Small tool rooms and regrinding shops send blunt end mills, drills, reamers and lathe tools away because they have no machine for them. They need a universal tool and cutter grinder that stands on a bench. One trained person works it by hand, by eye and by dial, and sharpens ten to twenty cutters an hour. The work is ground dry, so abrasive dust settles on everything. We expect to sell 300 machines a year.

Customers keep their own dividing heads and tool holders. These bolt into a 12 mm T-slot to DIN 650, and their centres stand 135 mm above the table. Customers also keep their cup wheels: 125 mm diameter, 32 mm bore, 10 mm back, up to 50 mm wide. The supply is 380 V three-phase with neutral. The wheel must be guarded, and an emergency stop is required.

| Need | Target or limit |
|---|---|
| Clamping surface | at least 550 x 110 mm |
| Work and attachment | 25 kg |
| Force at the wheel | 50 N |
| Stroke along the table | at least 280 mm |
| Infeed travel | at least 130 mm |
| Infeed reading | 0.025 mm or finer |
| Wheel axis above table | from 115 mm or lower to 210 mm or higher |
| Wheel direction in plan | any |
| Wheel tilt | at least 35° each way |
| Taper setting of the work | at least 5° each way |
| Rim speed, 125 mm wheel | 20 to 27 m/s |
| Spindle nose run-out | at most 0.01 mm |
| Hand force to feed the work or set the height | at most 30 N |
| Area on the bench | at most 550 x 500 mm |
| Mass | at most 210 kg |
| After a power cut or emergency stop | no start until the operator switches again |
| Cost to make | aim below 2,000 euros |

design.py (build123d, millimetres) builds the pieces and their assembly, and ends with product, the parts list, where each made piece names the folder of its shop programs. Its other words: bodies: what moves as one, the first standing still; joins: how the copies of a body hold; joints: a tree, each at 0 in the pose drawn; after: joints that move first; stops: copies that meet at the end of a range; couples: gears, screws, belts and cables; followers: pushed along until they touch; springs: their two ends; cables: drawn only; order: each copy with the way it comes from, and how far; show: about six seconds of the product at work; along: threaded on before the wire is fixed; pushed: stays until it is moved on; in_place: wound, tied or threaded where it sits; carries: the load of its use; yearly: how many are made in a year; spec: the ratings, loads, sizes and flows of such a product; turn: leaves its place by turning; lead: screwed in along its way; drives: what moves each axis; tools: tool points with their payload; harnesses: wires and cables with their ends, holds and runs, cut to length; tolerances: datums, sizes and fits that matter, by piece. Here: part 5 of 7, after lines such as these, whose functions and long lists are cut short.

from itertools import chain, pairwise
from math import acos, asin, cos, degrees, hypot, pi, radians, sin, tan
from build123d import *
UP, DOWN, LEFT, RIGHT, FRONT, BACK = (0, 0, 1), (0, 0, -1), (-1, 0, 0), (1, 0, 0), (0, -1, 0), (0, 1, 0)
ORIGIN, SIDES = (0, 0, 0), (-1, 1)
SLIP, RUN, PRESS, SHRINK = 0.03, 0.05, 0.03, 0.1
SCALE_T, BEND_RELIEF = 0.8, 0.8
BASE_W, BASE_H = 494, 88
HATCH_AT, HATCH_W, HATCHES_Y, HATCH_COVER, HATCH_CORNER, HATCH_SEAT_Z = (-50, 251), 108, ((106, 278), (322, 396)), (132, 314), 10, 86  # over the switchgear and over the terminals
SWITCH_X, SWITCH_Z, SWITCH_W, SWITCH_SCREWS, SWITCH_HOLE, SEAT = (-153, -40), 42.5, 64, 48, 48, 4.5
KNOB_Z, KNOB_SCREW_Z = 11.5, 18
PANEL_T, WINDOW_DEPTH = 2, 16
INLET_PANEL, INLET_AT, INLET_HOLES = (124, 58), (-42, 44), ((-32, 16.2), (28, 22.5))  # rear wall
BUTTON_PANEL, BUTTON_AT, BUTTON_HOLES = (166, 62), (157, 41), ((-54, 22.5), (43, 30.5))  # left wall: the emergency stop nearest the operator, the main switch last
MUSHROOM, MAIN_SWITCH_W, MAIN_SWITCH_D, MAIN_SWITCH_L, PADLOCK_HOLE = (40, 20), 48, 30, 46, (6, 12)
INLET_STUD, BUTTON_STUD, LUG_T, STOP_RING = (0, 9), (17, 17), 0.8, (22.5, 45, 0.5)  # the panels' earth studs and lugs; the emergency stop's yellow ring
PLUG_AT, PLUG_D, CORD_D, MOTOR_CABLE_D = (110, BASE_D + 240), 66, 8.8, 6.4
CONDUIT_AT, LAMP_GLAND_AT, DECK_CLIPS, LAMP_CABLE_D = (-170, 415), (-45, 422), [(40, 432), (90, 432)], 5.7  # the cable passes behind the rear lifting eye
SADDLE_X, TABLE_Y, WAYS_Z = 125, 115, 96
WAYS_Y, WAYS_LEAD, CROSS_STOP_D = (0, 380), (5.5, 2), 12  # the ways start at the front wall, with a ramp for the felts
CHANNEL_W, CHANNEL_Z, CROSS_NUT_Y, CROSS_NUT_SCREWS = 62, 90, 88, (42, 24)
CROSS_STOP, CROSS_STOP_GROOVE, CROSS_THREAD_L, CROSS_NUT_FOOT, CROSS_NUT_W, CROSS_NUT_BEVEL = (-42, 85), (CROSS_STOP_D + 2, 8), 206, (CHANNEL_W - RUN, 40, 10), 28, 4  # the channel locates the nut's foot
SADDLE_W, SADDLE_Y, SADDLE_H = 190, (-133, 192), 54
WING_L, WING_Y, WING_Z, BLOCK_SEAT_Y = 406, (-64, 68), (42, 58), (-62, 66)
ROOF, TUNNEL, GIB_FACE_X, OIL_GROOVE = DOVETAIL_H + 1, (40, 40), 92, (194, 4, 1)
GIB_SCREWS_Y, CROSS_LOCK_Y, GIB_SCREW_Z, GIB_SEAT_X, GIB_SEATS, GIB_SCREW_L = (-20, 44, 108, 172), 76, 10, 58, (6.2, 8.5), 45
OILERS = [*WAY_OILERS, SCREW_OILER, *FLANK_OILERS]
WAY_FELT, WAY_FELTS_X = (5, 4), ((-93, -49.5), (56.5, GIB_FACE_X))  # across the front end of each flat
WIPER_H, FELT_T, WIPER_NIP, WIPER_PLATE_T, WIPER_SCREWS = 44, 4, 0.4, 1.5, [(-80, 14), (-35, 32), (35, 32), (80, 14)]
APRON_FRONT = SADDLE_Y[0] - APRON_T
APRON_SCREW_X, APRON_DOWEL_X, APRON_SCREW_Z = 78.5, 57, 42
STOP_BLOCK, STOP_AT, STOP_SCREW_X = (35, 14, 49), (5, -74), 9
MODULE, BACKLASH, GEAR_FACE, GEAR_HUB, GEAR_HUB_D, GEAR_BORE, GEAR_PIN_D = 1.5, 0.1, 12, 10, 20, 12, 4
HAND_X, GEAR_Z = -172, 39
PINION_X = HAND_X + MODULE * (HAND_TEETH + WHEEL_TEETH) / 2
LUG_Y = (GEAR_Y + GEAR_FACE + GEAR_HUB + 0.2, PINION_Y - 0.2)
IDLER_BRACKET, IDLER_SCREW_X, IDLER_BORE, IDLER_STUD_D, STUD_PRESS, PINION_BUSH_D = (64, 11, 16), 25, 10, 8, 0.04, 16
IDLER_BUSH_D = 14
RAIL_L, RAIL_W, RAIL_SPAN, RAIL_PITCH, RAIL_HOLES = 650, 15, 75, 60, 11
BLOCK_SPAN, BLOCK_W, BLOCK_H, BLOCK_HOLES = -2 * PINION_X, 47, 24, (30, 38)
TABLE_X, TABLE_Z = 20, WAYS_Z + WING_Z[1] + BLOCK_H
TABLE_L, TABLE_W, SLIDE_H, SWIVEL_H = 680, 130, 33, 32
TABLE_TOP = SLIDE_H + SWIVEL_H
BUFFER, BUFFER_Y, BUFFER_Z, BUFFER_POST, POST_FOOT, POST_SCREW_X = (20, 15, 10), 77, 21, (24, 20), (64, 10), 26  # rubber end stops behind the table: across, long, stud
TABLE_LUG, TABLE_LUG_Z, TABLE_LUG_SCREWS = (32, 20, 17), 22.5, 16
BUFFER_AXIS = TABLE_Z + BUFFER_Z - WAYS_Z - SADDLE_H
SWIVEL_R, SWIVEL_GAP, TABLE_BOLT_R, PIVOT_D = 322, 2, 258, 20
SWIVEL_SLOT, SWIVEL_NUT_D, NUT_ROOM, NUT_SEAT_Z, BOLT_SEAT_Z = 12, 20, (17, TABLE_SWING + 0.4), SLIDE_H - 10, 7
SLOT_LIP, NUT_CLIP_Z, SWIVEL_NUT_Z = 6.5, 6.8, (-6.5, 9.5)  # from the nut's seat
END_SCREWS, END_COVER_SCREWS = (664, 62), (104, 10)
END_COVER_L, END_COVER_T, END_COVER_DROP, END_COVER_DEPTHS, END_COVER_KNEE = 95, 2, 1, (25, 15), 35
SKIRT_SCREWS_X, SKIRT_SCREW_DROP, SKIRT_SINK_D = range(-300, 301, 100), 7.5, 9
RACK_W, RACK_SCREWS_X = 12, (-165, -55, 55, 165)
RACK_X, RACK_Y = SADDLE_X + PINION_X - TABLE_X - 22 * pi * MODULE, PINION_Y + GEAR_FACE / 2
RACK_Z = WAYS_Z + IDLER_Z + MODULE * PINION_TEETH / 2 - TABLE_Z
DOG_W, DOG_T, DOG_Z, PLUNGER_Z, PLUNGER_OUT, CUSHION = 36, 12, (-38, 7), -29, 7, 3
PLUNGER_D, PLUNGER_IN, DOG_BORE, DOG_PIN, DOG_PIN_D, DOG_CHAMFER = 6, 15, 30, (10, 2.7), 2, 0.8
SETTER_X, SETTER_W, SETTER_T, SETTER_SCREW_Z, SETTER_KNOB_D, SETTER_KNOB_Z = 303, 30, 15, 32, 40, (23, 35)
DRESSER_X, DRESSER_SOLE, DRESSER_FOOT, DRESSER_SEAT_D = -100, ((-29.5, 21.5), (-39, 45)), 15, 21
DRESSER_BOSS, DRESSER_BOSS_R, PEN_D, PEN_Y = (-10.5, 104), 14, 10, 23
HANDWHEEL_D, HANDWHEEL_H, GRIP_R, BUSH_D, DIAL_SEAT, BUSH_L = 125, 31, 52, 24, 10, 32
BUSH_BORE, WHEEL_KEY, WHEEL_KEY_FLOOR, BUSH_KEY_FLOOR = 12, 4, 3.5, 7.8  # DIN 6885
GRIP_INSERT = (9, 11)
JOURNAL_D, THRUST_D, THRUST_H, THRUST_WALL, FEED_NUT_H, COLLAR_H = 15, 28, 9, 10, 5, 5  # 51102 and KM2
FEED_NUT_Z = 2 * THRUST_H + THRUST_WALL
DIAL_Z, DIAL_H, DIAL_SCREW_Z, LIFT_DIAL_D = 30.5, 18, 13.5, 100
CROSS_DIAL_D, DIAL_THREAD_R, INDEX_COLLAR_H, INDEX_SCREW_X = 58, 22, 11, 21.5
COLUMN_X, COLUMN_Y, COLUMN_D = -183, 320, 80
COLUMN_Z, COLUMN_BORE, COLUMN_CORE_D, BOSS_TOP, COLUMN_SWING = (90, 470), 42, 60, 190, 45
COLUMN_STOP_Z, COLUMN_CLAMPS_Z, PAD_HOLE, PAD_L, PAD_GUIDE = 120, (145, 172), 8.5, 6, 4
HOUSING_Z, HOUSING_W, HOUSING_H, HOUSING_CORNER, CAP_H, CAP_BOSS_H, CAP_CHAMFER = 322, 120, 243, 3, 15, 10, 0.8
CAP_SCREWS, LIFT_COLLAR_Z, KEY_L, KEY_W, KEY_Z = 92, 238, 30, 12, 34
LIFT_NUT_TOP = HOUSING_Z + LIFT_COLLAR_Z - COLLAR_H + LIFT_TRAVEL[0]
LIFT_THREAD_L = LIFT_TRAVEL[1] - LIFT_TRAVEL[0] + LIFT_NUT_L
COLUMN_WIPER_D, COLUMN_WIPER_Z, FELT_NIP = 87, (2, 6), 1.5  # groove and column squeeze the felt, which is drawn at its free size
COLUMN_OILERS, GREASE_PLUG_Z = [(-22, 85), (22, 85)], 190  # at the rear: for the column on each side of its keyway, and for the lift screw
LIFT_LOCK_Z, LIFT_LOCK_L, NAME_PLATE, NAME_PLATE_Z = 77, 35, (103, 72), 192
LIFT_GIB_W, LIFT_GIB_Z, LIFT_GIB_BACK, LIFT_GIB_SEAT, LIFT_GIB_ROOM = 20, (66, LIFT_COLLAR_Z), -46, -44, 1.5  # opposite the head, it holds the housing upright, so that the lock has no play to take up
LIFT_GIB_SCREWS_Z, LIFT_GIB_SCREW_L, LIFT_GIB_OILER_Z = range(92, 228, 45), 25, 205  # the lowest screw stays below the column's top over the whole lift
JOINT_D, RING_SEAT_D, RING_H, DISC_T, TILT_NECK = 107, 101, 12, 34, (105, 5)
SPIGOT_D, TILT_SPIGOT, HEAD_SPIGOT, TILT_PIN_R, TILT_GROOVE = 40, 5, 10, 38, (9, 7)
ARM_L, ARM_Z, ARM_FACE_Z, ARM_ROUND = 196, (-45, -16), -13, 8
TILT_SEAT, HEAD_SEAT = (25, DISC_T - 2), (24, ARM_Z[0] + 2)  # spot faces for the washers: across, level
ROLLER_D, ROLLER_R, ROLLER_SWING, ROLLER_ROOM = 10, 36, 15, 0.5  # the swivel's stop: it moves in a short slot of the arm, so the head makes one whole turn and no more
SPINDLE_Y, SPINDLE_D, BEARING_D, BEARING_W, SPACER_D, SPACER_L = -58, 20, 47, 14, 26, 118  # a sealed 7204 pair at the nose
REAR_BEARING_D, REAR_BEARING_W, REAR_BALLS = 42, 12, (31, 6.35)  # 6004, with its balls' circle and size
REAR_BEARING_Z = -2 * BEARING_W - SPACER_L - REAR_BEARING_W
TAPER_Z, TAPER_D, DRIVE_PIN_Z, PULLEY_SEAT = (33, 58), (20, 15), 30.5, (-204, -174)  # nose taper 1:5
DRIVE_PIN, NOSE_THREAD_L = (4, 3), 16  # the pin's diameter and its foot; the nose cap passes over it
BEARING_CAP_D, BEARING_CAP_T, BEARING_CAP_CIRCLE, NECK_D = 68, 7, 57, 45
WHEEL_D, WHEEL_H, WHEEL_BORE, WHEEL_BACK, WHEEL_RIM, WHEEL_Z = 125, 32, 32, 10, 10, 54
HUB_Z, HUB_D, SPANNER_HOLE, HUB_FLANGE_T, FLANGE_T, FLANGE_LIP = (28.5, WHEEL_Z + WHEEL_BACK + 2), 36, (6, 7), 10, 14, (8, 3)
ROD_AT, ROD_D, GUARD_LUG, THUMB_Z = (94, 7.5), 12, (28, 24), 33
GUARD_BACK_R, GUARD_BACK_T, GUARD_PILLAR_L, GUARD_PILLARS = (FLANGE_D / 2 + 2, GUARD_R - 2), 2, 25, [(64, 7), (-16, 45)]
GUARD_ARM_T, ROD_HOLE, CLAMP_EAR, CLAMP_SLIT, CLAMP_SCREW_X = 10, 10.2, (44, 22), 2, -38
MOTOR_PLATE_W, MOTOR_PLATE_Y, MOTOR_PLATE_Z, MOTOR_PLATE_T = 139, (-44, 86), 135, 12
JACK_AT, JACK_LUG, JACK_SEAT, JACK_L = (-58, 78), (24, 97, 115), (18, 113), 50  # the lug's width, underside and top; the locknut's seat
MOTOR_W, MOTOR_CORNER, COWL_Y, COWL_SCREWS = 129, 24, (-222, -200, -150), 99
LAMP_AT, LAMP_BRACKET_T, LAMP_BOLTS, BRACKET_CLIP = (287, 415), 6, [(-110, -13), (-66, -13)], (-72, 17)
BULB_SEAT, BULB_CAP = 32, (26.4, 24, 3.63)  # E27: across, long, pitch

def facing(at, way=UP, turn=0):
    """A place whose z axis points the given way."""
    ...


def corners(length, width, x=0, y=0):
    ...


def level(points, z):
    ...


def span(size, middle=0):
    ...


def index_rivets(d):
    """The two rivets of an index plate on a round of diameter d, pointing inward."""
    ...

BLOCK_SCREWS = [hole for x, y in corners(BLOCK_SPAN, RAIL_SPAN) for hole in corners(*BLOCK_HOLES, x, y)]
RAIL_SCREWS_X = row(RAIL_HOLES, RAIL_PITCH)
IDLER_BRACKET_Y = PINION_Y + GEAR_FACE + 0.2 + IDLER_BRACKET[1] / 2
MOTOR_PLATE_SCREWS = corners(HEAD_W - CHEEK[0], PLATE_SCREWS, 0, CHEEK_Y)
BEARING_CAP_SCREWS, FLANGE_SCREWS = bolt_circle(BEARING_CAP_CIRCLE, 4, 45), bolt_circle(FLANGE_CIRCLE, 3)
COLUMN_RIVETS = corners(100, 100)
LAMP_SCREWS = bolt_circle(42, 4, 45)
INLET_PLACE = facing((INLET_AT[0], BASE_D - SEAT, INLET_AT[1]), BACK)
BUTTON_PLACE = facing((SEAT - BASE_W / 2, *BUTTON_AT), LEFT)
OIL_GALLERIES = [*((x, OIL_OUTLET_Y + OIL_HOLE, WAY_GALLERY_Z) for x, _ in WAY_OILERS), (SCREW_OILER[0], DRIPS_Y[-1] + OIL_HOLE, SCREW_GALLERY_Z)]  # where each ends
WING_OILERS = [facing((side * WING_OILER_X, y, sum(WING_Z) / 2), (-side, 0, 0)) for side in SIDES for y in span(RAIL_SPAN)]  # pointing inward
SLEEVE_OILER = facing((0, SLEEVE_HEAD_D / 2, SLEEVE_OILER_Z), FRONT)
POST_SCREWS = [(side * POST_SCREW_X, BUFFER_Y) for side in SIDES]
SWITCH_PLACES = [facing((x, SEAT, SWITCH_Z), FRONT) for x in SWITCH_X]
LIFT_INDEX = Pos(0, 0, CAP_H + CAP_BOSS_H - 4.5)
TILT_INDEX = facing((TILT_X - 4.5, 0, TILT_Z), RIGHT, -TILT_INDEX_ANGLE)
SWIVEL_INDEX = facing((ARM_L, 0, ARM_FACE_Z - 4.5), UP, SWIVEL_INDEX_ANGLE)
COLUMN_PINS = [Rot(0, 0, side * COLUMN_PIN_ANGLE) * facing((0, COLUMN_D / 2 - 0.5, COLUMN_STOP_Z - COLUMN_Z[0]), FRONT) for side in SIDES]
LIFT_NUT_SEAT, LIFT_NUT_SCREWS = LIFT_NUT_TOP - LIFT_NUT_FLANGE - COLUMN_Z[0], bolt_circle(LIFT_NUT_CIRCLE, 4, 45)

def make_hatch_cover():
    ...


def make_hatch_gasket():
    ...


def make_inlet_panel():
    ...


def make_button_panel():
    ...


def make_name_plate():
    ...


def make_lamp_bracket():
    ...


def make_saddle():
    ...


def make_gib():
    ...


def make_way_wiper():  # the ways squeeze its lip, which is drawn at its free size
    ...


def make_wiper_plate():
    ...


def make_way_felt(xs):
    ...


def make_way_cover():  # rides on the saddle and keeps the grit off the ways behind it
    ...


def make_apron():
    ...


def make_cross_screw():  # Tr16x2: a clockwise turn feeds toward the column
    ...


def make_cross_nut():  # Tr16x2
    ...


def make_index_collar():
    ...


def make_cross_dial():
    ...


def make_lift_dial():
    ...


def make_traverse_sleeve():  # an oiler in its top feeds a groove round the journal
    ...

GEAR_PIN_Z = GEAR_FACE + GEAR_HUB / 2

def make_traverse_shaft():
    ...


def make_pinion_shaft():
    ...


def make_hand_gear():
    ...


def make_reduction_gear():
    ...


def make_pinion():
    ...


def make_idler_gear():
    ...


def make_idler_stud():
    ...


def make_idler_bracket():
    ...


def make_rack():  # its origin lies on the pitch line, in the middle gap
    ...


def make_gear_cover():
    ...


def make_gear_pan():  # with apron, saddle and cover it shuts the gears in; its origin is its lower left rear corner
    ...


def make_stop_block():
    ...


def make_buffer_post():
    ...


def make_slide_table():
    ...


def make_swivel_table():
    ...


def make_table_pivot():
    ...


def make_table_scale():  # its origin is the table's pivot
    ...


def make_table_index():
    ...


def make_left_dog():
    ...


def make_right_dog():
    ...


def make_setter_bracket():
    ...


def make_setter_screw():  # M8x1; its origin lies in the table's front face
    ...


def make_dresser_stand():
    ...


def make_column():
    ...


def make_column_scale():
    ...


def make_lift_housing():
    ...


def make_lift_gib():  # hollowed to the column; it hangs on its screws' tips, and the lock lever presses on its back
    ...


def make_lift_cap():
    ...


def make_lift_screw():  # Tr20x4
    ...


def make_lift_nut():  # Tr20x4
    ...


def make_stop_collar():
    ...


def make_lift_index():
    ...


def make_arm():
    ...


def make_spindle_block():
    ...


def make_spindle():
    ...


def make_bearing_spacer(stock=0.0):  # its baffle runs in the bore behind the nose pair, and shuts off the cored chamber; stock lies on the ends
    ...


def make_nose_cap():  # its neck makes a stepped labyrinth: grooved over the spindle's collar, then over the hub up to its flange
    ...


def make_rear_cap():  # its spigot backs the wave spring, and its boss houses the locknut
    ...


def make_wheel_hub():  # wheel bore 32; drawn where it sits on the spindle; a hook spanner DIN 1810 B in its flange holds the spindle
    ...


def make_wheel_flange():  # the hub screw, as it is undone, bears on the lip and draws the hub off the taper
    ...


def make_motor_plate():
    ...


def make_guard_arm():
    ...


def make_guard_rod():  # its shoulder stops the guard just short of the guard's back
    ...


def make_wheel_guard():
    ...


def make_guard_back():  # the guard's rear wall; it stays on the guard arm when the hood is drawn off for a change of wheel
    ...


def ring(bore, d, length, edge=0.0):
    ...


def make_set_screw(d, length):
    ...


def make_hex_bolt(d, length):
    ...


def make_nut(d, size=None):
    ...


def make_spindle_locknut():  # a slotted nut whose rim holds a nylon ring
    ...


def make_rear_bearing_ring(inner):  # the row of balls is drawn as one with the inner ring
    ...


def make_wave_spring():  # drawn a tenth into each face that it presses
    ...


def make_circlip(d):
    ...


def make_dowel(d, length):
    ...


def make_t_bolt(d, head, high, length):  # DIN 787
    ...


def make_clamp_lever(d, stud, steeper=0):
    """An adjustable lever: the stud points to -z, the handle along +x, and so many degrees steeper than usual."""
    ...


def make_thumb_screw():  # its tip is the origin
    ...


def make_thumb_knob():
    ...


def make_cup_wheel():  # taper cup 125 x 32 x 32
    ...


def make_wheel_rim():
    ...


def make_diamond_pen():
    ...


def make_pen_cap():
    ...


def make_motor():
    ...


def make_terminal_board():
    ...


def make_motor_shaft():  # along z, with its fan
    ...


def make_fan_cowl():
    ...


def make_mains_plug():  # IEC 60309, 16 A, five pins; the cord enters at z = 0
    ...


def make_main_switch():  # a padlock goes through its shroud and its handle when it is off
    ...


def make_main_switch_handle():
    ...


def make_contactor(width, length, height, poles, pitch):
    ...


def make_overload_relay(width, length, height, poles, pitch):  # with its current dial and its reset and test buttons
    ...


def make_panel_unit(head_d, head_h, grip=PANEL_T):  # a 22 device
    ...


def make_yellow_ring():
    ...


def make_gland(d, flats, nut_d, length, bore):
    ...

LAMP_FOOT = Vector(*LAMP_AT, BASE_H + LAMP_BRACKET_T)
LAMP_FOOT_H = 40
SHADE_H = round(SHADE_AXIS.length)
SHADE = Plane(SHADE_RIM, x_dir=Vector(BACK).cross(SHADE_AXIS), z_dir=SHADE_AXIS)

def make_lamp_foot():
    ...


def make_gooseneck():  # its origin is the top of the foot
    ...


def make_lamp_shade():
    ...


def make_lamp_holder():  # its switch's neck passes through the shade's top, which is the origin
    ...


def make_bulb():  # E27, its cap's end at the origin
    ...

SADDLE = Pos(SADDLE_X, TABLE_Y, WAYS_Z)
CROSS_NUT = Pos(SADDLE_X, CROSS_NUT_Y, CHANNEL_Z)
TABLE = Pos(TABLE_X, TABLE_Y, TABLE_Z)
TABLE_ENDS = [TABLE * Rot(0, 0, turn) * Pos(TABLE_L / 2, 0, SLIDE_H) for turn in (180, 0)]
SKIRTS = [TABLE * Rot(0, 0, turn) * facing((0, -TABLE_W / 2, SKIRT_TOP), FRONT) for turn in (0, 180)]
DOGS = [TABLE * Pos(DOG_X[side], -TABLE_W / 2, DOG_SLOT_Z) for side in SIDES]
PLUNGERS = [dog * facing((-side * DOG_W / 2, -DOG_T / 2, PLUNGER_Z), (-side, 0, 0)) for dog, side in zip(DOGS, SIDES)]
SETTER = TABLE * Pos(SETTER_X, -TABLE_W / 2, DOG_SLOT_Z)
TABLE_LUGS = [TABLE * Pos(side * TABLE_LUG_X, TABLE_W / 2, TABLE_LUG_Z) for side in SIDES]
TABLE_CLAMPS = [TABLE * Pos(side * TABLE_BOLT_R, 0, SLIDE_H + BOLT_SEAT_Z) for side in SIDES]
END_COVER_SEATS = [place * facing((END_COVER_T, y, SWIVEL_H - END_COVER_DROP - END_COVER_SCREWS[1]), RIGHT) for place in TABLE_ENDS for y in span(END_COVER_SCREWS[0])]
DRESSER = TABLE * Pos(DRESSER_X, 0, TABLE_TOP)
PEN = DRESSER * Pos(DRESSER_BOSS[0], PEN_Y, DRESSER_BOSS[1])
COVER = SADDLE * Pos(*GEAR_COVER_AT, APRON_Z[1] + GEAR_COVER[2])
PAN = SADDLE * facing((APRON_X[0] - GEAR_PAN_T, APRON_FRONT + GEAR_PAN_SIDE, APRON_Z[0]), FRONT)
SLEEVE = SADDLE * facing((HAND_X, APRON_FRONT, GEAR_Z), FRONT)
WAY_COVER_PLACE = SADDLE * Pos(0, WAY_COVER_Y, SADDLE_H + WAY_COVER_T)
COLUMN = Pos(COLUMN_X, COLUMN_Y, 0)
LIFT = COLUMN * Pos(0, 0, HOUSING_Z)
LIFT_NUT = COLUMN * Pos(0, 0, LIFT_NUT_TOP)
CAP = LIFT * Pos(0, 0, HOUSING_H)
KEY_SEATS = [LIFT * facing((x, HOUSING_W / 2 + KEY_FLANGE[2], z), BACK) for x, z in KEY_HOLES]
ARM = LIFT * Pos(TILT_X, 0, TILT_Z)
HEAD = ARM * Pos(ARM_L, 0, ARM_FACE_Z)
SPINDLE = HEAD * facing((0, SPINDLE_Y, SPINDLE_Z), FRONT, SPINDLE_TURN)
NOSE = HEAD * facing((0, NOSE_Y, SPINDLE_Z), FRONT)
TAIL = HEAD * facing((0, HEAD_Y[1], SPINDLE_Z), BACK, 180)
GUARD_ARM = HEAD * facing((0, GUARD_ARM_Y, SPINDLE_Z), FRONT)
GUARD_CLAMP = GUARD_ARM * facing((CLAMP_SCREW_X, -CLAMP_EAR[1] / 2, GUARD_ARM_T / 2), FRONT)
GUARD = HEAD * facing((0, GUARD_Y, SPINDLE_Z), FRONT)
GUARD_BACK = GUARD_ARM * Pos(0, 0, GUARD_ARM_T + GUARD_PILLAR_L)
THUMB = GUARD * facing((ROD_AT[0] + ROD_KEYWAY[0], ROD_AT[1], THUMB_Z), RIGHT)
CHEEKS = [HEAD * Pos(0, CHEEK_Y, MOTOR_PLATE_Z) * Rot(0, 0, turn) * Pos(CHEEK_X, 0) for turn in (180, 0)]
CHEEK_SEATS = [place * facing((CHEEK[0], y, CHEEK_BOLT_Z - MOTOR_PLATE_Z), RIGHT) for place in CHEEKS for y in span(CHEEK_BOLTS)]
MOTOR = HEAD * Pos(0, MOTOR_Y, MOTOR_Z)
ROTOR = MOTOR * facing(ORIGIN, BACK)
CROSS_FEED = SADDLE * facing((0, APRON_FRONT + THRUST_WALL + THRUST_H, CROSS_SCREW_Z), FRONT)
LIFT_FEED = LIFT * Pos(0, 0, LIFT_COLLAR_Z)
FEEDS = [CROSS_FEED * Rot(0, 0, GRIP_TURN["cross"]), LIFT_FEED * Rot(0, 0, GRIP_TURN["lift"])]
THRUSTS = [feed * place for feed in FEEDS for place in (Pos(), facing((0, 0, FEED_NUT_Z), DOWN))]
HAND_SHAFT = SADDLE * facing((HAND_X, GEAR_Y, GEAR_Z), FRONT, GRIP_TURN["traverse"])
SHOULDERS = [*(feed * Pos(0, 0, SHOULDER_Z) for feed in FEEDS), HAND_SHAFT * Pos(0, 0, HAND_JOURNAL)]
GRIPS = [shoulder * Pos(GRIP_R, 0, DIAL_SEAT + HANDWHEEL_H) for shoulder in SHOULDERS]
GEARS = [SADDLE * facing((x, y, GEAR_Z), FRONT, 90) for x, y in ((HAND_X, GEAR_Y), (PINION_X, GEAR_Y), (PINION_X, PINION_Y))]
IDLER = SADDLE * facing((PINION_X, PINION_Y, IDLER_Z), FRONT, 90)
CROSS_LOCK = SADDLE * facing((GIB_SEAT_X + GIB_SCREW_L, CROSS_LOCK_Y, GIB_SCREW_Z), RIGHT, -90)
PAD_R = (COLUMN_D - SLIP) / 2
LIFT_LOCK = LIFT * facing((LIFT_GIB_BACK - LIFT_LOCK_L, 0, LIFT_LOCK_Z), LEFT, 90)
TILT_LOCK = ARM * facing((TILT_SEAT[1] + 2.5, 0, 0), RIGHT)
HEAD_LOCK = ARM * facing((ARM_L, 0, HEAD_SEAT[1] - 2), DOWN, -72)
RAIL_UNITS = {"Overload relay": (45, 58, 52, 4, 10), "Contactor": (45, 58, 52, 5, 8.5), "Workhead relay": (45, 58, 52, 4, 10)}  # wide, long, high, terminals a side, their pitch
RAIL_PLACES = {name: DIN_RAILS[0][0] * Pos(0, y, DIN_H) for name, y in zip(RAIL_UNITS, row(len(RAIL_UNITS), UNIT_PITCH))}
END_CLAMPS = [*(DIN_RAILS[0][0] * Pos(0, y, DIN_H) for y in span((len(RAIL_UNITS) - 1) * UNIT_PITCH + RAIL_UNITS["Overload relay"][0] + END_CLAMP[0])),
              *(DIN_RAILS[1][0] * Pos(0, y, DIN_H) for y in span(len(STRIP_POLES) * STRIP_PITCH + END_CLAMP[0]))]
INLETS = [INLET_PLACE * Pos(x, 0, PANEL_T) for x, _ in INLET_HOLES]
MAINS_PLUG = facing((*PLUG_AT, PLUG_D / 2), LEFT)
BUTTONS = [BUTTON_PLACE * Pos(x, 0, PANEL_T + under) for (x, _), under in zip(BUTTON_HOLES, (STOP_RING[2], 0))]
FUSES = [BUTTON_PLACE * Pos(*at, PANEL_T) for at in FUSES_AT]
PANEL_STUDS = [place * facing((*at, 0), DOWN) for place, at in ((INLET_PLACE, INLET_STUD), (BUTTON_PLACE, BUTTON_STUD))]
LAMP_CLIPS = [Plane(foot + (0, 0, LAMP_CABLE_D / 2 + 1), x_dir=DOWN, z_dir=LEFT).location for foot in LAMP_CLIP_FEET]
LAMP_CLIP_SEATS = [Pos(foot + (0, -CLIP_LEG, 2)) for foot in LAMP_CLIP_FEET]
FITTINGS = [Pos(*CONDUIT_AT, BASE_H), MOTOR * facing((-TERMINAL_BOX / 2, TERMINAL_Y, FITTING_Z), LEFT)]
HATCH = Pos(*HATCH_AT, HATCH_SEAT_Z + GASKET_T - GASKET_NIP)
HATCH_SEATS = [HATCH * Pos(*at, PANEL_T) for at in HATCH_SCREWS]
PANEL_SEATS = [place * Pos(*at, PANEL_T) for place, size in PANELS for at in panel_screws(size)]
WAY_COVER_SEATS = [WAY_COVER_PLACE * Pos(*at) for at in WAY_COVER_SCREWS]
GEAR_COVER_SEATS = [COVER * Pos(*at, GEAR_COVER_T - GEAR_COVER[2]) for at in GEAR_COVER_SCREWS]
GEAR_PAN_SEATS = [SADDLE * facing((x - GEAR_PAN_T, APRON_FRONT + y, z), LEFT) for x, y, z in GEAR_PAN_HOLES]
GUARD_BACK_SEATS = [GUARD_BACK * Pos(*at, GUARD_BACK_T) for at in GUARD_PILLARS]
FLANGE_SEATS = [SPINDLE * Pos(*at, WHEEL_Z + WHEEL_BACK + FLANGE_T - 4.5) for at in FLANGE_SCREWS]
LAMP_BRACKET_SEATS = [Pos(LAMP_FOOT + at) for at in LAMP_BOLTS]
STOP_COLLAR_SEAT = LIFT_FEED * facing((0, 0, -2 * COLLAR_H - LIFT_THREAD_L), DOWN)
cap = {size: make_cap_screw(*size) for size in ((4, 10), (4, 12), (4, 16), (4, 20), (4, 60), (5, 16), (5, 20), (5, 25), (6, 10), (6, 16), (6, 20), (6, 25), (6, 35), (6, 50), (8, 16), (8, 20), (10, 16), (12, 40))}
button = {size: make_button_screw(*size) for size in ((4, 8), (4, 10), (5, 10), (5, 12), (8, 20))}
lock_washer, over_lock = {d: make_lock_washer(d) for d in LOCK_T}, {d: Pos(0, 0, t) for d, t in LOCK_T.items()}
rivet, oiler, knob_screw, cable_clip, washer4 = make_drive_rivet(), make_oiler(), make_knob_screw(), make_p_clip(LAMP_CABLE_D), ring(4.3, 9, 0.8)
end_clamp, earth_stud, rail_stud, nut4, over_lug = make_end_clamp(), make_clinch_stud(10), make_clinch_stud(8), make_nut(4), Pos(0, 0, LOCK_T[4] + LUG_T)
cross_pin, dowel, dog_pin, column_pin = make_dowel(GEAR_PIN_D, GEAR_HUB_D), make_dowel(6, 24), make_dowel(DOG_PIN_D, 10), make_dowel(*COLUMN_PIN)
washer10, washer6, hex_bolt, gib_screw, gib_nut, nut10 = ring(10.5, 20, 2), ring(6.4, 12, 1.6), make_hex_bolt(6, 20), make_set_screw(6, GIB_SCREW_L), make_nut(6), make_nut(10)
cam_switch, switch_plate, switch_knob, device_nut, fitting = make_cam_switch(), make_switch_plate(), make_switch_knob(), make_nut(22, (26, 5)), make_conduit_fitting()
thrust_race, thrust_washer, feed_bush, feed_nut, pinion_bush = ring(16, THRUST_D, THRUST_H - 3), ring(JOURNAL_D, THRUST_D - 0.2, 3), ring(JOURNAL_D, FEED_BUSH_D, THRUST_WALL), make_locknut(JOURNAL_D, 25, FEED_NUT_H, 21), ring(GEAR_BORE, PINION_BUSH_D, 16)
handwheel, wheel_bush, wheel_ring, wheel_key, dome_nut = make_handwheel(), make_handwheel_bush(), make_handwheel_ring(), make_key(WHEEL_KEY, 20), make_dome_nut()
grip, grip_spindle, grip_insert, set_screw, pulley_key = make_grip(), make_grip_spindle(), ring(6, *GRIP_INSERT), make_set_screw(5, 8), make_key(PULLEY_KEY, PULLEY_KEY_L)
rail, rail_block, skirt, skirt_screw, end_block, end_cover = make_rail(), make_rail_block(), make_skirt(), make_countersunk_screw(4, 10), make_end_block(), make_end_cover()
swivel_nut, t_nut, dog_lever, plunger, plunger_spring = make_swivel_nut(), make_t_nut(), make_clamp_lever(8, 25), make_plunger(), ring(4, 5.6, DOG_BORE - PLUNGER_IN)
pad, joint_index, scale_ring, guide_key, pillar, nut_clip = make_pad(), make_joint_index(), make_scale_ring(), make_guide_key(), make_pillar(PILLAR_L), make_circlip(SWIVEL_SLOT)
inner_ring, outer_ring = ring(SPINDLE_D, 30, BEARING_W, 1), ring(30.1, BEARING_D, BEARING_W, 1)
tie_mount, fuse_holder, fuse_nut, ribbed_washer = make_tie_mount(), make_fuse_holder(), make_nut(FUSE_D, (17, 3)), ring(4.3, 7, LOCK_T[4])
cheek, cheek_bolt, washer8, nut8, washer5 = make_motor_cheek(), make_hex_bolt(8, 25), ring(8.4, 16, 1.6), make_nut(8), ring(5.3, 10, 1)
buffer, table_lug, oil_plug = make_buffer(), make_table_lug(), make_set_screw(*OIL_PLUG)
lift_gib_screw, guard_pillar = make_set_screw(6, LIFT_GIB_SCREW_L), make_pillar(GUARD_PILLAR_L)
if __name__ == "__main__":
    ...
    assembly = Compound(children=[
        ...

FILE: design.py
        *[place * end_clamp for place in END_CLAMPS],  # End clamp
        *[place * fuse_holder for place in FUSES[:3]],  # Main fuse
        FUSES[3] * fuse_holder,  # Control fuse-1
        *[place * facing((0, 0, -PANEL_T), DOWN) * fuse_nut for place in FUSES],  # Holder nut
        RAIL_PLACES["Contactor"] * make_contactor(*RAIL_UNITS["Contactor"]),  # Contactor-1
        RAIL_PLACES["Overload relay"] * make_overload_relay(*RAIL_UNITS["Overload relay"]),  # Overload relay-1
        RAIL_PLACES["Workhead relay"] * make_overload_relay(*RAIL_UNITS["Workhead relay"]),  # Workhead relay-1
        Pos(*HATCH_AT, HATCH_SEAT_Z) * make_hatch_gasket(),  # Hatch gasket-1
        HATCH * make_hatch_cover(),  # Hatch cover-1
        *[place * lock_washer[4] for place in HATCH_SEATS],  # Hatch cover lock washer
        *[place * over_lock[4] * button[4, 10] for place in HATCH_SEATS],  # Hatch cover screw
        INLET_PLACE * make_inlet_panel(),  # Inlet panel-1
        BUTTON_PLACE * make_button_panel(),  # Button panel-1
        *[place * Pos(0, 0, -PANEL_T) * earth_stud for place in PANEL_STUDS],  # Earth stud
        *[place * lock_washer[4] for place in PANEL_STUDS],  # Earth lock washer
        *[place * over_lug * nut4 for place in PANEL_STUDS],  # Earth nut
        *[place * lock_washer[4] for place in PANEL_SEATS],  # Panel lock washer
        *[place * over_lock[4] * button[4, 8] for place in PANEL_SEATS],  # Panel screw
        MAINS_PLUG * make_mains_plug(),  # Mains plug-1
        INLETS[0] * make_gland(16, 19, 21.2, 25, CORD_D),  # Mains gland-1
        INLETS[0] * Pos(0, 0, -PANEL_T - 5) * make_nut(16, (22, 5)),  # Gland nut-1
        INLETS[1] * make_panel_unit(22, 14),  # Workhead socket-1
        BUTTONS[0] * make_panel_unit(*MUSHROOM, PANEL_T + STOP_RING[2]),  # Emergency stop-1
        BUTTONS[0] * Pos(0, 0, -STOP_RING[2]) * make_yellow_ring(),  # Yellow ring-1
        *[place * Pos(x, 0, -5) * device_nut for place, (x, _) in ((INLET_PLACE, INLET_HOLES[1]), (BUTTON_PLACE, BUTTON_HOLES[0]))],  # Device nut
        BUTTONS[1] * make_main_switch(),  # Main switch-1
        BUTTONS[1] * make_main_switch_handle(),  # Main switch handle-1
        BUTTONS[1] * Pos(0, 0, -PANEL_T - 5) * make_nut(MAIN_SWITCH_D, (36, 5)),  # Main switch nut-1
        Pos(*LAMP_GLAND_AT, BASE_H) * make_gland(12, 15, 16.7, 22, LAMP_CABLE_D),  # Lamp gland-1
        *[place * cable_clip for place in LAMP_CLIPS],  # Cable clip
        *[place * washer4 for place in LAMP_CLIP_SEATS],  # Cable clip washer
        *[place * Pos(0, 0, 0.8) * button[4, 8] for place in LAMP_CLIP_SEATS],  # Cable clip screw
        *[place * fitting for place in FITTINGS],  # Conduit fitting
        *[place * cam_switch for place in SWITCH_PLACES],  # Cam switch

        *[place * Pos(*at, 5) * cap[4, 12] for place in SWITCH_PLACES for at in corners(SWITCH_SCREWS, SWITCH_SCREWS)],  # Switch screw
        *[place * Pos(0, 0, 10) * switch_plate for place in SWITCH_PLACES],  # Switch plate
        *[place * Pos(0, 0, KNOB_Z) * switch_knob for place in SWITCH_PLACES],  # Switch knob
        *[place * Pos(0, 0, KNOB_Z + KNOB_SCREW_Z) * knob_screw for place in SWITCH_PLACES],  # Knob screw

        Pos(*LAMP_AT, BASE_H) * make_lamp_bracket(),  # Lamp bracket-1
        *[place * lock_washer[8] for place in LAMP_BRACKET_SEATS],  # Lamp bracket lock washer
        *[place * over_lock[8] * cap[8, 20] for place in LAMP_BRACKET_SEATS],  # Lamp bracket screw
        Pos(LAMP_FOOT) * make_lamp_foot(),  # Lamp foot-1
        *[Pos(LAMP_FOOT + at) * cap[4, 10] for at in level(LAMP_SCREWS, 4)],  # Lamp screw
        Pos(LAMP_FOOT + (0, 0, LAMP_FOOT_H)) * make_gooseneck(),  # Gooseneck-1
        SHADE.location * make_lamp_shade(),  # Lamp shade-1
        SHADE.location * Pos(0, 0, SHADE_H) * make_lamp_holder(),  # Lamp holder-1
        SHADE.location * Pos(0, 0, SHADE_H - BULB_SEAT) * make_bulb(),  # Bulb-1

        CROSS_NUT * make_cross_nut(),  # Cross nut-1
        *[CROSS_NUT * Pos(*at, CROSS_NUT_FOOT[2]) * cap[6, 20] for at in corners(*CROSS_NUT_SCREWS)],  # Cross nut screw
        SADDLE * make_saddle(),  # Saddle-1
        SADDLE * make_gib(),  # Gib-1
        SADDLE * Pos(0, SADDLE_Y[0], -WIPER_NIP) * make_way_felt(WAY_FELTS_X[0]),  # Left way felt-1
        SADDLE * Pos(0, SADDLE_Y[0], -WIPER_NIP) * make_way_felt(WAY_FELTS_X[1]),  # Right way felt-1
        SADDLE * facing((0, SADDLE_Y[1], 0), FRONT) * make_way_wiper(),  # Way wiper-1
        SADDLE * facing((0, SADDLE_Y[1] + FELT_T, 0), FRONT) * make_wiper_plate(),  # Wiper plate-1
        *[SADDLE * facing((x, SADDLE_Y[1] + FELT_T + WIPER_PLATE_T, z), BACK) * cap[4, 12] for x, z in WIPER_SCREWS],  # Wiper screw
        WAY_COVER_PLACE * make_way_cover(),  # Way cover-1
        *[place * lock_washer[5] for place in WAY_COVER_SEATS],  # Way cover lock washer
        *[place * over_lock[5] * button[5, 10] for place in WAY_COVER_SEATS],  # Way cover screw
        *[SADDLE * facing((GIB_SEAT_X + GIB_SCREW_L, y, GIB_SCREW_Z), RIGHT) * gib_screw for y in GIB_SCREWS_Y],  # Gib screw
        *[SADDLE * facing((GIB_FACE_X, y, GIB_SCREW_Z), RIGHT) * gib_nut for y in GIB_SCREWS_Y],  # Gib nut
        CROSS_LOCK * make_clamp_lever(8, GIB_SCREW_L),  # Cross lock lever-1
        SADDLE * Pos(*CROSS_STOP, SADDLE_H) * cap[CROSS_STOP_D, 40],  # Cross stop screw-1
        *[SADDLE * Pos(*at, SADDLE_H) * oiler for at in OILERS],  # Oiler
        *[SADDLE * place * facing(ORIGIN, DOWN) * oiler for place in WING_OILERS],  # Oiler
        *[SADDLE * facing((x, SADDLE_Y[0], z), FRONT) * oil_plug for x, _, z in OIL_GALLERIES],  # Oil plug
        SADDLE * Pos(0, APRON_FRONT) * make_apron(),  # Apron-1
        *[SADDLE * facing((side * APRON_SCREW_X, APRON_FRONT + 8, APRON_SCREW_Z), FRONT) * cap[8, 20] for side in SIDES],  # Apron screw
        *[SADDLE * facing((side * APRON_DOWEL_X, APRON_FRONT, APRON_SCREW_Z), BACK) * dowel for side in SIDES],  # Apron dowel
        CROSS_FEED * facing((0, 0, THRUST_H + THRUST_WALL + INDEX_COLLAR_H), DOWN, 180) * make_index_collar(),  # Index collar-1
        *[CROSS_FEED * Pos(side * INDEX_SCREW_X, 0, THRUST_H + THRUST_WALL + INDEX_COLLAR_H - 4.5) * cap[4, 16] for side in SIDES],  # Index collar screw
        FEEDS[0] * make_cross_screw(),  # Cross screw-1
        CROSS_FEED * Pos(0, 0, DIAL_Z) * Rot(0, 0, -90) * make_cross_dial(),  # Cross dial-1
        CROSS_FEED * facing((0, (BUSH_D - RUN) / 2 + 8, DIAL_Z + DIAL_SCREW_Z), BACK) * set_screw,  # Dial screw-1

        *[place * thrust_washer for place in THRUSTS],  # Thrust bearing washer
        *[place * Pos(0, 0, 3) * thrust_race for place in THRUSTS],  # Thrust bearing race
        *[feed * Pos(0, 0, THRUST_H) * feed_bush for feed in FEEDS],  # Feed bush
        *[feed * Pos(0, 0, FEED_NUT_Z + k * FEED_NUT_H) * feed_nut for feed in FEEDS for k in range(2)],  # Feed locknut
        *[place * wheel_bush for place in SHOULDERS],  # Handwheel bush
        *[place * Pos(WHEEL_KEY_FLOOR, 0, BUSH_L / 2) * wheel_key for place in SHOULDERS],  # Handwheel key
        *[place * Pos(0, 0, DIAL_SEAT) * handwheel for place in SHOULDERS],  # Handwheel
        *[place * Pos(0, 0, DIAL_SEAT + 19) * wheel_ring for place in SHOULDERS],  # Handwheel ring
        *[place * Pos(0, 0, BUSH_L) * washer10 for place in SHOULDERS],  # Handwheel washer
        *[place * Pos(0, 0, BUSH_L + 2) * dome_nut for place in SHOULDERS],  # Dome nut
        *[place * Pos(0, 0, -GRIP_INSERT[1]) * grip_insert for place in GRIPS],  # Grip insert
        *[place * grip_spindle for place in GRIPS],  # Grip spindle
        *[place * grip for place in GRIPS],  # Grip

        SLEEVE * make_traverse_sleeve(),  # Traverse sleeve-1
        SLEEVE * SLEEVE_OILER * facing(ORIGIN, DOWN) * oiler,  # Oiler-10
        HAND_SHAFT * make_traverse_shaft(),  # Traverse shaft-1
        GEARS[0] * make_hand_gear(),  # Hand gear-1
        GEARS[1] * make_reduction_gear(),  # Reduction gear-1
        GEARS[1] * make_pinion_shaft(),  # Pinion shaft-1
        GEARS[2] * make_pinion(),  # Pinion-1
        *[place * facing((GEAR_HUB_D / 2, 0, -GEAR_PIN_Z), LEFT) * cross_pin for place in GEARS],  # Gear pin
        *[SADDLE * facing((PINION_X, y, GEAR_Z), way) * pinion_bush for y, way in zip(LUG_Y, (BACK, FRONT))],  # Pinion bush
        IDLER * make_idler_gear(),  # Idler gear-1
        IDLER * Pos(0, 0, -GEAR_FACE) * ring(IDLER_BORE, IDLER_BUSH_D, GEAR_FACE),  # Idler bush-1
        IDLER * Pos(0, 0, -GEAR_FACE - 0.2) * make_idler_stud(),  # Idler stud-1
        SADDLE * Pos(PINION_X, IDLER_BRACKET_Y, WING_Z[1]) * make_idler_bracket(),  # Idler bracket-1
        *[SADDLE * Pos(PINION_X + side * IDLER_SCREW_X, IDLER_BRACKET_Y, WING_Z[1] + IDLER_BRACKET[2]) * cap[5, 25] for side in SIDES],  # Idler screw
        COVER * make_gear_cover(),  # Gear cover-1
        *[place * lock_washer[4] for place in GEAR_COVER_SEATS],  # Gear cover lock washer
        *[place * over_lock[4] * button[4, 8] for place in GEAR_COVER_SEATS],  # Gear cover screw
        PAN * make_gear_pan(),  # Gear pan-1
        *[place * lock_washer[4] for place in GEAR_PAN_SEATS],  # Gear pan lock washer
        *[place * over_lock[4] * button[4, 8] for place in GEAR_PAN_SEATS],  # Gear pan screw
        SADDLE * Pos(*STOP_AT, SADDLE_H) * make_stop_block(),  # Stop block-1
        *[SADDLE * Pos(STOP_AT[0] + side * STOP_SCREW_X, STOP_AT[1], SADDLE_H + STOP_BLOCK[2] - 8) * cap[6, 50] for side in SIDES],  # Stop block screw
        SADDLE * Pos(0, BUFFER_Y, SADDLE_H) * make_buffer_post(),  # Buffer post-1
        *[SADDLE * Pos(*at, SADDLE_H + POST_FOOT[1]) * cap[6, 20] for at in POST_SCREWS],  # Buffer post screw
        *[SADDLE * facing((side * BUFFER_POST[0] / 2, BUFFER_Y, SADDLE_H + BUFFER_AXIS), (side, 0, 0)) * buffer for side in SIDES],  # Buffer
        *[SADDLE * facing((x, y, TABLE_Z - WAYS_Z), DOWN, 180 * (x < 0)) * rail_block for x, y in corners(BLOCK_SPAN, RAIL_SPAN)],  # Rail block
        *[SADDLE * facing(at, DOWN) * cap[5, 20] for at in level(BLOCK_SCREWS, WING_Z[0] + 5)],  # Block screw

        TABLE * make_slide_table(),  # Slide table-1
        *[TABLE * facing((0, y, 0), DOWN) * rail for y in span(RAIL_SPAN)],  # Rail
        *[TABLE * facing((x, y, -9.7), DOWN) * cap[4, 20] for y in span(RAIL_SPAN) for x in RAIL_SCREWS_X],  # Rail screw
        *[place * table_lug for place in TABLE_LUGS],  # Table lug
        *[place * facing((x, TABLE_LUG[1] - 6.5, 0), BACK) * cap[6, 25] for place in TABLE_LUGS for x in span(TABLE_LUG_SCREWS)],  # Table lug screw
        TABLE * Pos(RACK_X, RACK_Y, RACK_Z) * make_rack(),  # Rack-1
        *[TABLE * Pos(RACK_X + x, RACK_Y, SLIDE_H - 9.5) * cap[5, 20] for x in RACK_SCREWS_X],  # Rack screw
        *[place * skirt for place in SKIRTS],  # Skirt
        *[place * Pos(x, -SKIRT_SCREW_DROP) * skirt_screw for place in SKIRTS for x in SKIRT_SCREWS_X],  # Skirt screw
        *[place * end_block for place in TABLE_ENDS],  # End block
        *[TABLE * Pos(*at, TABLE_TOP - 7) * cap[6, 35] for at in corners(*END_SCREWS)],  # End block screw
        *[place * Pos(0, 0, SWIVEL_H - END_COVER_DROP) * end_cover for place in TABLE_ENDS],  # End cover
        *[place * lock_washer[5] for place in END_COVER_SEATS],  # End cover lock washer
        *[place * over_lock[5] * button[5, 10] for place in END_COVER_SEATS],  # End cover screw
        TABLE * Pos(SWIVEL_R + SWIVEL_GAP, 0, TABLE_TOP) * make_table_index(),  # Table index-1
        TABLE * Pos(0, 0, SLIDE_H) * make_table_pivot(),  # Table pivot-1
        TABLE * Pos(0, 0, SLIDE_H) * make_swivel_table(),  # Swivel table-1
        TABLE * Pos(0, 0, TABLE_TOP) * make_table_scale(),  # Table scale-1
        *[TABLE * Pos(side * TABLE_BOLT_R, 0, NUT_SEAT_Z) * swivel_nut for side in SIDES],  # Swivel nut
        *[TABLE * Pos(side * TABLE_BOLT_R, 0, NUT_SEAT_Z + NUT_CLIP_Z) * nut_clip for side in SIDES],  # Swivel nut circlip
        *[place * button[8, 20] for place in TABLE_CLAMPS],  # Table clamp bolt
        DOGS[0] * make_left_dog(),  # Left dog-1
        DOGS[1] * make_right_dog(),  # Right dog-1
        *[dog * facing((0, 10, 0), FRONT) * t_nut for dog in DOGS],  # T-nut
        *[dog * facing((0, -DOG_T, 0), FRONT, -11) * dog_lever for dog in DOGS],  # Dog lever
        *[place * plunger for place in PLUNGERS],  # Plunger
        *[place * Pos(0, 0, -DOG_BORE) * plunger_spring for place in PLUNGERS],  # Plunger spring
        *[dog * facing((side * (DOG_PIN[0] - DOG_W / 2), 0, PLUNGER_Z + DOG_PIN[1]), FRONT) * dog_pin for dog, side in zip(DOGS, SIDES)],  # Dog pin
        SETTER * make_setter_bracket(),  # Setter bracket-1
        SETTER * facing((0, 0, SETTER_SCREW_Z), FRONT) * make_setter_screw(),  # Setter screw-1
        SETTER * facing((0, 10, 0), FRONT) * t_nut,  # T-nut-3
        SETTER * facing((0, -24, 0), FRONT) * make_set_screw(8, 40),  # Setter stud-1
        SETTER * facing((0, -SETTER_T, 0), FRONT, 30) * nut8,  # Setter nut-1
        DRESSER * make_dresser_stand(),  # Dresser stand-1
        DRESSER * Pos(0, 0, -12) * make_t_bolt(10, 18, 7, 45),  # Dresser bolt-1
        DRESSER * Pos(0, 0, DRESSER_FOOT) * washer10,  # Dresser washer-1
        DRESSER * Pos(0, 0, DRESSER_FOOT + 2) * nut10,  # Dresser nut-1
        PEN * Pos(0, 0, -20) * make_diamond_pen(),  # Diamond pen-1
        PEN * Pos(0, 0, 44) * make_pen_cap(),  # Pen cap-1
        PEN * facing((-PEN_D / 2 - 10, 0, 0), LEFT) * cap[6, 10],  # Pen screw-1

        COLUMN * Pos(0, 0, COLUMN_Z[0]) * make_column(),  # Column-1
        *[COLUMN * Pos(0, 0, COLUMN_Z[0]) * place * column_pin for place in COLUMN_PINS],  # Column stop pin
        COLUMN * Pos(0, 0, BOSS_TOP) * make_column_scale(),  # Column scale-1
        *[COLUMN * facing(at, DOWN) * rivet for at in level(COLUMN_RIVETS, BOSS_TOP + SCALE_T)],  # Rivet
        *[COLUMN * facing((0, PAD_R, z), BACK) * pad for z in COLUMN_CLAMPS_Z],  # Pad
        *[COLUMN * facing((0, PAD_R + PAD_L + 16, z), BACK) * cap[10, 16] for z in COLUMN_CLAMPS_Z],  # Column clamp screw
        COLUMN * facing((0, COLUMN_D / 2 - 4 + 20, COLUMN_STOP_Z), BACK) * make_set_screw(10, 20),  # Column stop screw-1
        LIFT_NUT * make_lift_nut(),  # Lift nut-1
        *[COLUMN * Pos(*at, LIFT_NUT_TOP) * cap[5, 20] for at in LIFT_NUT_SCREWS],  # Lift nut screw
        FEEDS[1] * make_lift_screw(),  # Lift screw-1
        LIFT_FEED * Pos(0, 0, -2 * COLLAR_H - LIFT_THREAD_L) * make_stop_collar(),  # Stop collar-1
        STOP_COLLAR_SEAT * lock_washer[8],  # Stop collar lock washer-1
        STOP_COLLAR_SEAT * over_lock[8] * cap[8, 16],  # Stop collar screw-1
        LIFT_FEED * Pos(0, 0, DIAL_Z) * Rot(0, 0, -90) * make_lift_dial(),  # Lift dial-1
        LIFT_FEED * facing((0, (BUSH_D - RUN) / 2 + 8, DIAL_Z + DIAL_SCREW_Z), BACK) * set_screw,  # Dial screw-2
        LIFT * make_lift_housing(),  # Lift housing-1
        LIFT * Pos(0, 0, COLUMN_WIPER_Z[0]) * ring(COLUMN_D - FELT_NIP, COLUMN_WIPER_D + FELT_NIP, COLUMN_WIPER_Z[1] - COLUMN_WIPER_Z[0]),  # Column wiper-1
        *[LIFT * facing((x, HOUSING_W / 2, z), BACK) * oiler for x, z in COLUMN_OILERS],  # Oiler
        LIFT * facing((0, HOUSING_W / 2, GREASE_PLUG_Z), BACK) * cap[10, 16],  # Grease plug-1
        LIFT * facing((0, -HOUSING_W / 2, NAME_PLATE_Z), FRONT) * make_name_plate(),  # Name plate-1
        *[LIFT * facing((0, HOUSING_W / 2, KEY_Z), BACK, turn) * guide_key for turn in (90, 270)],  # Guide key
        *[place * washer5 for place in KEY_SEATS],  # Guide key washer
        *[place * Pos(0, 0, 1) * cap[5, 16] for place in KEY_SEATS],  # Guide key screw
        LIFT * make_lift_gib(),  # Lift gib-1
        *[LIFT * facing((LIFT_GIB_SEAT - LIFT_GIB_SCREW_L, 0, z), LEFT) * lift_gib_screw for z in LIFT_GIB_SCREWS_Z],  # Lift gib screw
        *[LIFT * facing((-HOUSING_W / 2, 0, z), LEFT) * gib_nut for z in LIFT_GIB_SCREWS_Z],  # Lift gib nut
        LIFT * facing((-HOUSING_W / 2, 0, LIFT_GIB_OILER_Z), LEFT) * oiler,  # Oiler-13
        LIFT_LOCK * make_clamp_lever(10, LIFT_LOCK_L),  # Lift lock lever-1
        CAP * make_lift_cap(),  # Lift cap-1
        *[CAP * Pos(*at, CAP_H - 8.5) * cap[8, 20] for at in corners(CAP_SCREWS, CAP_SCREWS)],  # Lift cap screw
        CAP * LIFT_INDEX * make_lift_index(),  # Lift index-1
        *[place * joint_index for place in (LIFT * TILT_INDEX, ARM * SWIVEL_INDEX)],  # Joint index
        *[CAP * LIFT_INDEX * place * rivet for place in index_rivets(LIFT_DIAL_D)],  # Rivet
        *[index * place * rivet for index in (LIFT * TILT_INDEX, ARM * SWIVEL_INDEX) for place in index_rivets(JOINT_D)],  # Rivet

        ARM * make_arm(),  # Arm-1
        ARM * facing((-14, 0, TILT_PIN_R), RIGHT) * make_dowel(8, 20),  # Tilt stop pin-1
        ARM * facing((TILT_SEAT[1], 0, 0), RIGHT) * ring(15, 24, 2.5),  # Tilt washer-1
        TILT_LOCK * make_hex_bolt(14, 65),  # Tilt bolt-1
        *[place * scale_ring for place in (ARM * facing((0.3, 0, 0), RIGHT), HEAD * Pos(0, 0, 0.3))],  # Scale ring
        ARM * Pos(ARM_L, 0, HEAD_SEAT[1] - 2) * washer10,  # Head lock washer-1
        HEAD_LOCK * make_clamp_lever(10, 40, 6),  # Head lock lever-1
        HEAD * Pos(ROLLER_R, 0, -ROLLER_D / 2) * ring(0, ROLLER_D, ROLLER_D, 0.4),  # Stop roller-1

        HEAD * make_spindle_block(),  # Spindle block-1
        SPINDLE * make_spindle(),  # Spindle-1
        *[SPINDLE * Pos(0, 0, -k * BEARING_W) * inner_ring for k in (1, 2)],  # Nose bearing inner ring
        *[SPINDLE * Pos(0, 0, -k * BEARING_W) * outer_ring for k in (1, 2)],  # Nose bearing outer ring
        SPINDLE * Pos(0, 0, REAR_BEARING_Z) * make_rear_bearing_ring(inner=True),  # Rear bearing inner ring-1
        SPINDLE * Pos(0, 0, REAR_BEARING_Z) * make_rear_bearing_ring(inner=False),  # Rear bearing outer ring-1
        SPINDLE * Pos(0, 0, REAR_BEARING_Z + REAR_BEARING_W) * make_bearing_spacer(),  # Bearing spacer-1
        SPINDLE * facing((0, 0, REAR_BEARING_Z), DOWN) * make_spindle_locknut(),  # Spindle locknut-1
        SPINDLE * facing((0, 0, REAR_BEARING_Z), DOWN) * make_wave_spring(),  # Wave spring-1
        NOSE * make_nose_cap(),  # Nose cap-1
        TAIL * make_rear_cap(),  # Rear cap-1
        *[end * Pos(*at, BEARING_CAP_T - 4.2) * cap[4, 12] for end in (NOSE, TAIL) for at in BEARING_CAP_SCREWS],  # Bearing cap screw
        SPINDLE * facing((DRIVE_PIN[1], 0, DRIVE_PIN_Z), RIGHT) * make_dowel(DRIVE_PIN[0], 10),  # Drive pin-1
        SPINDLE * make_wheel_hub(),  # Wheel hub-1
        SPINDLE * Pos(0, 0, HUB_Z[1]) * cap[8, 20],  # Hub screw-1
        SPINDLE * Pos(0, 0, WHEEL_Z) * make_cup_wheel(),  # Cup wheel-1
        SPINDLE * Pos(0, 0, WHEEL_Z + WHEEL_H - 4) * make_wheel_rim(),  # Diamond rim-1
        SPINDLE * Pos(0, 0, WHEEL_Z + WHEEL_BACK) * make_wheel_flange(),  # Wheel flange-1
        *[place * ribbed_washer for place in FLANGE_SEATS],  # Flange lock washer
        *[place * over_lock[4] * cap[4, 16] for place in FLANGE_SEATS],  # Flange screw
        GUARD_ARM * make_guard_arm(),  # Guard arm-1
        GUARD_CLAMP * cap[5, 20],  # Guard arm screw-1
        GUARD_ARM * Pos(0, 0, GUARD_ARM_T + 0.15) * make_circlip(NECK_D),  # Circlip-1
        GUARD_ARM * Pos(*ROD_AT, GUARD_ARM_T) * make_guard_rod(),  # Guard rod-1
        GUARD_ARM * facing((*ROD_AT, 0), DOWN) * nut10,  # Guard rod nut-1
        *[GUARD_ARM * Pos(*at, GUARD_ARM_T) * guard_pillar for at in GUARD_PILLARS],  # Guard pillar

        GUARD_BACK * make_guard_back(),  # Guard back-1
        *[place * lock_washer[5] for place in GUARD_BACK_SEATS],  # Guard back lock washer
        *[place * over_lock[5] * button[5, 10] for place in GUARD_BACK_SEATS],  # Guard back screw
        GUARD * make_wheel_guard(),  # Wheel guard-1
        THUMB * make_thumb_screw(),  # Thumb screw-1
        THUMB * make_thumb_knob(),  # Thumb knob-1

        HEAD * Pos(0, 0, MOTOR_PLATE_Z) * make_motor_plate(),  # Motor plate-1
        *[HEAD * Pos(*at, MOTOR_PLATE_Z + MOTOR_PLATE_T - 6.5) * cap[6, 16] for at in MOTOR_PLATE_SCREWS],  # Motor plate screw
        *[place * cheek for place in CHEEKS],  # Motor cheek
        *[place * washer8 for place in CHEEK_SEATS],  # Cheek washer
        *[place * Pos(0, 0, 1.6) * cheek_bolt for place in CHEEK_SEATS],  # Cheek bolt
        HEAD * facing((*JACK_AT, MOTOR_PLATE_Z - JACK_L), DOWN) * make_hex_bolt(8, JACK_L),  # Jack screw-1
        HEAD * Pos(*JACK_AT, JACK_SEAT[1]) * nut8,  # Jack nut-1
        MOTOR * make_motor(),  # Motor-1
        ROTOR * make_motor_shaft(),  # Motor shaft-1
        MOTOR * make_fan_cowl(),  # Fan cowl-1
        *[MOTOR * facing((x, COWL_Y[1], z), FRONT) * cap[4, 60] for x, z in corners(COWL_SCREWS, COWL_SCREWS)],  # Cowl screw
        MOTOR * make_terminal_board(),  # Terminal board-1
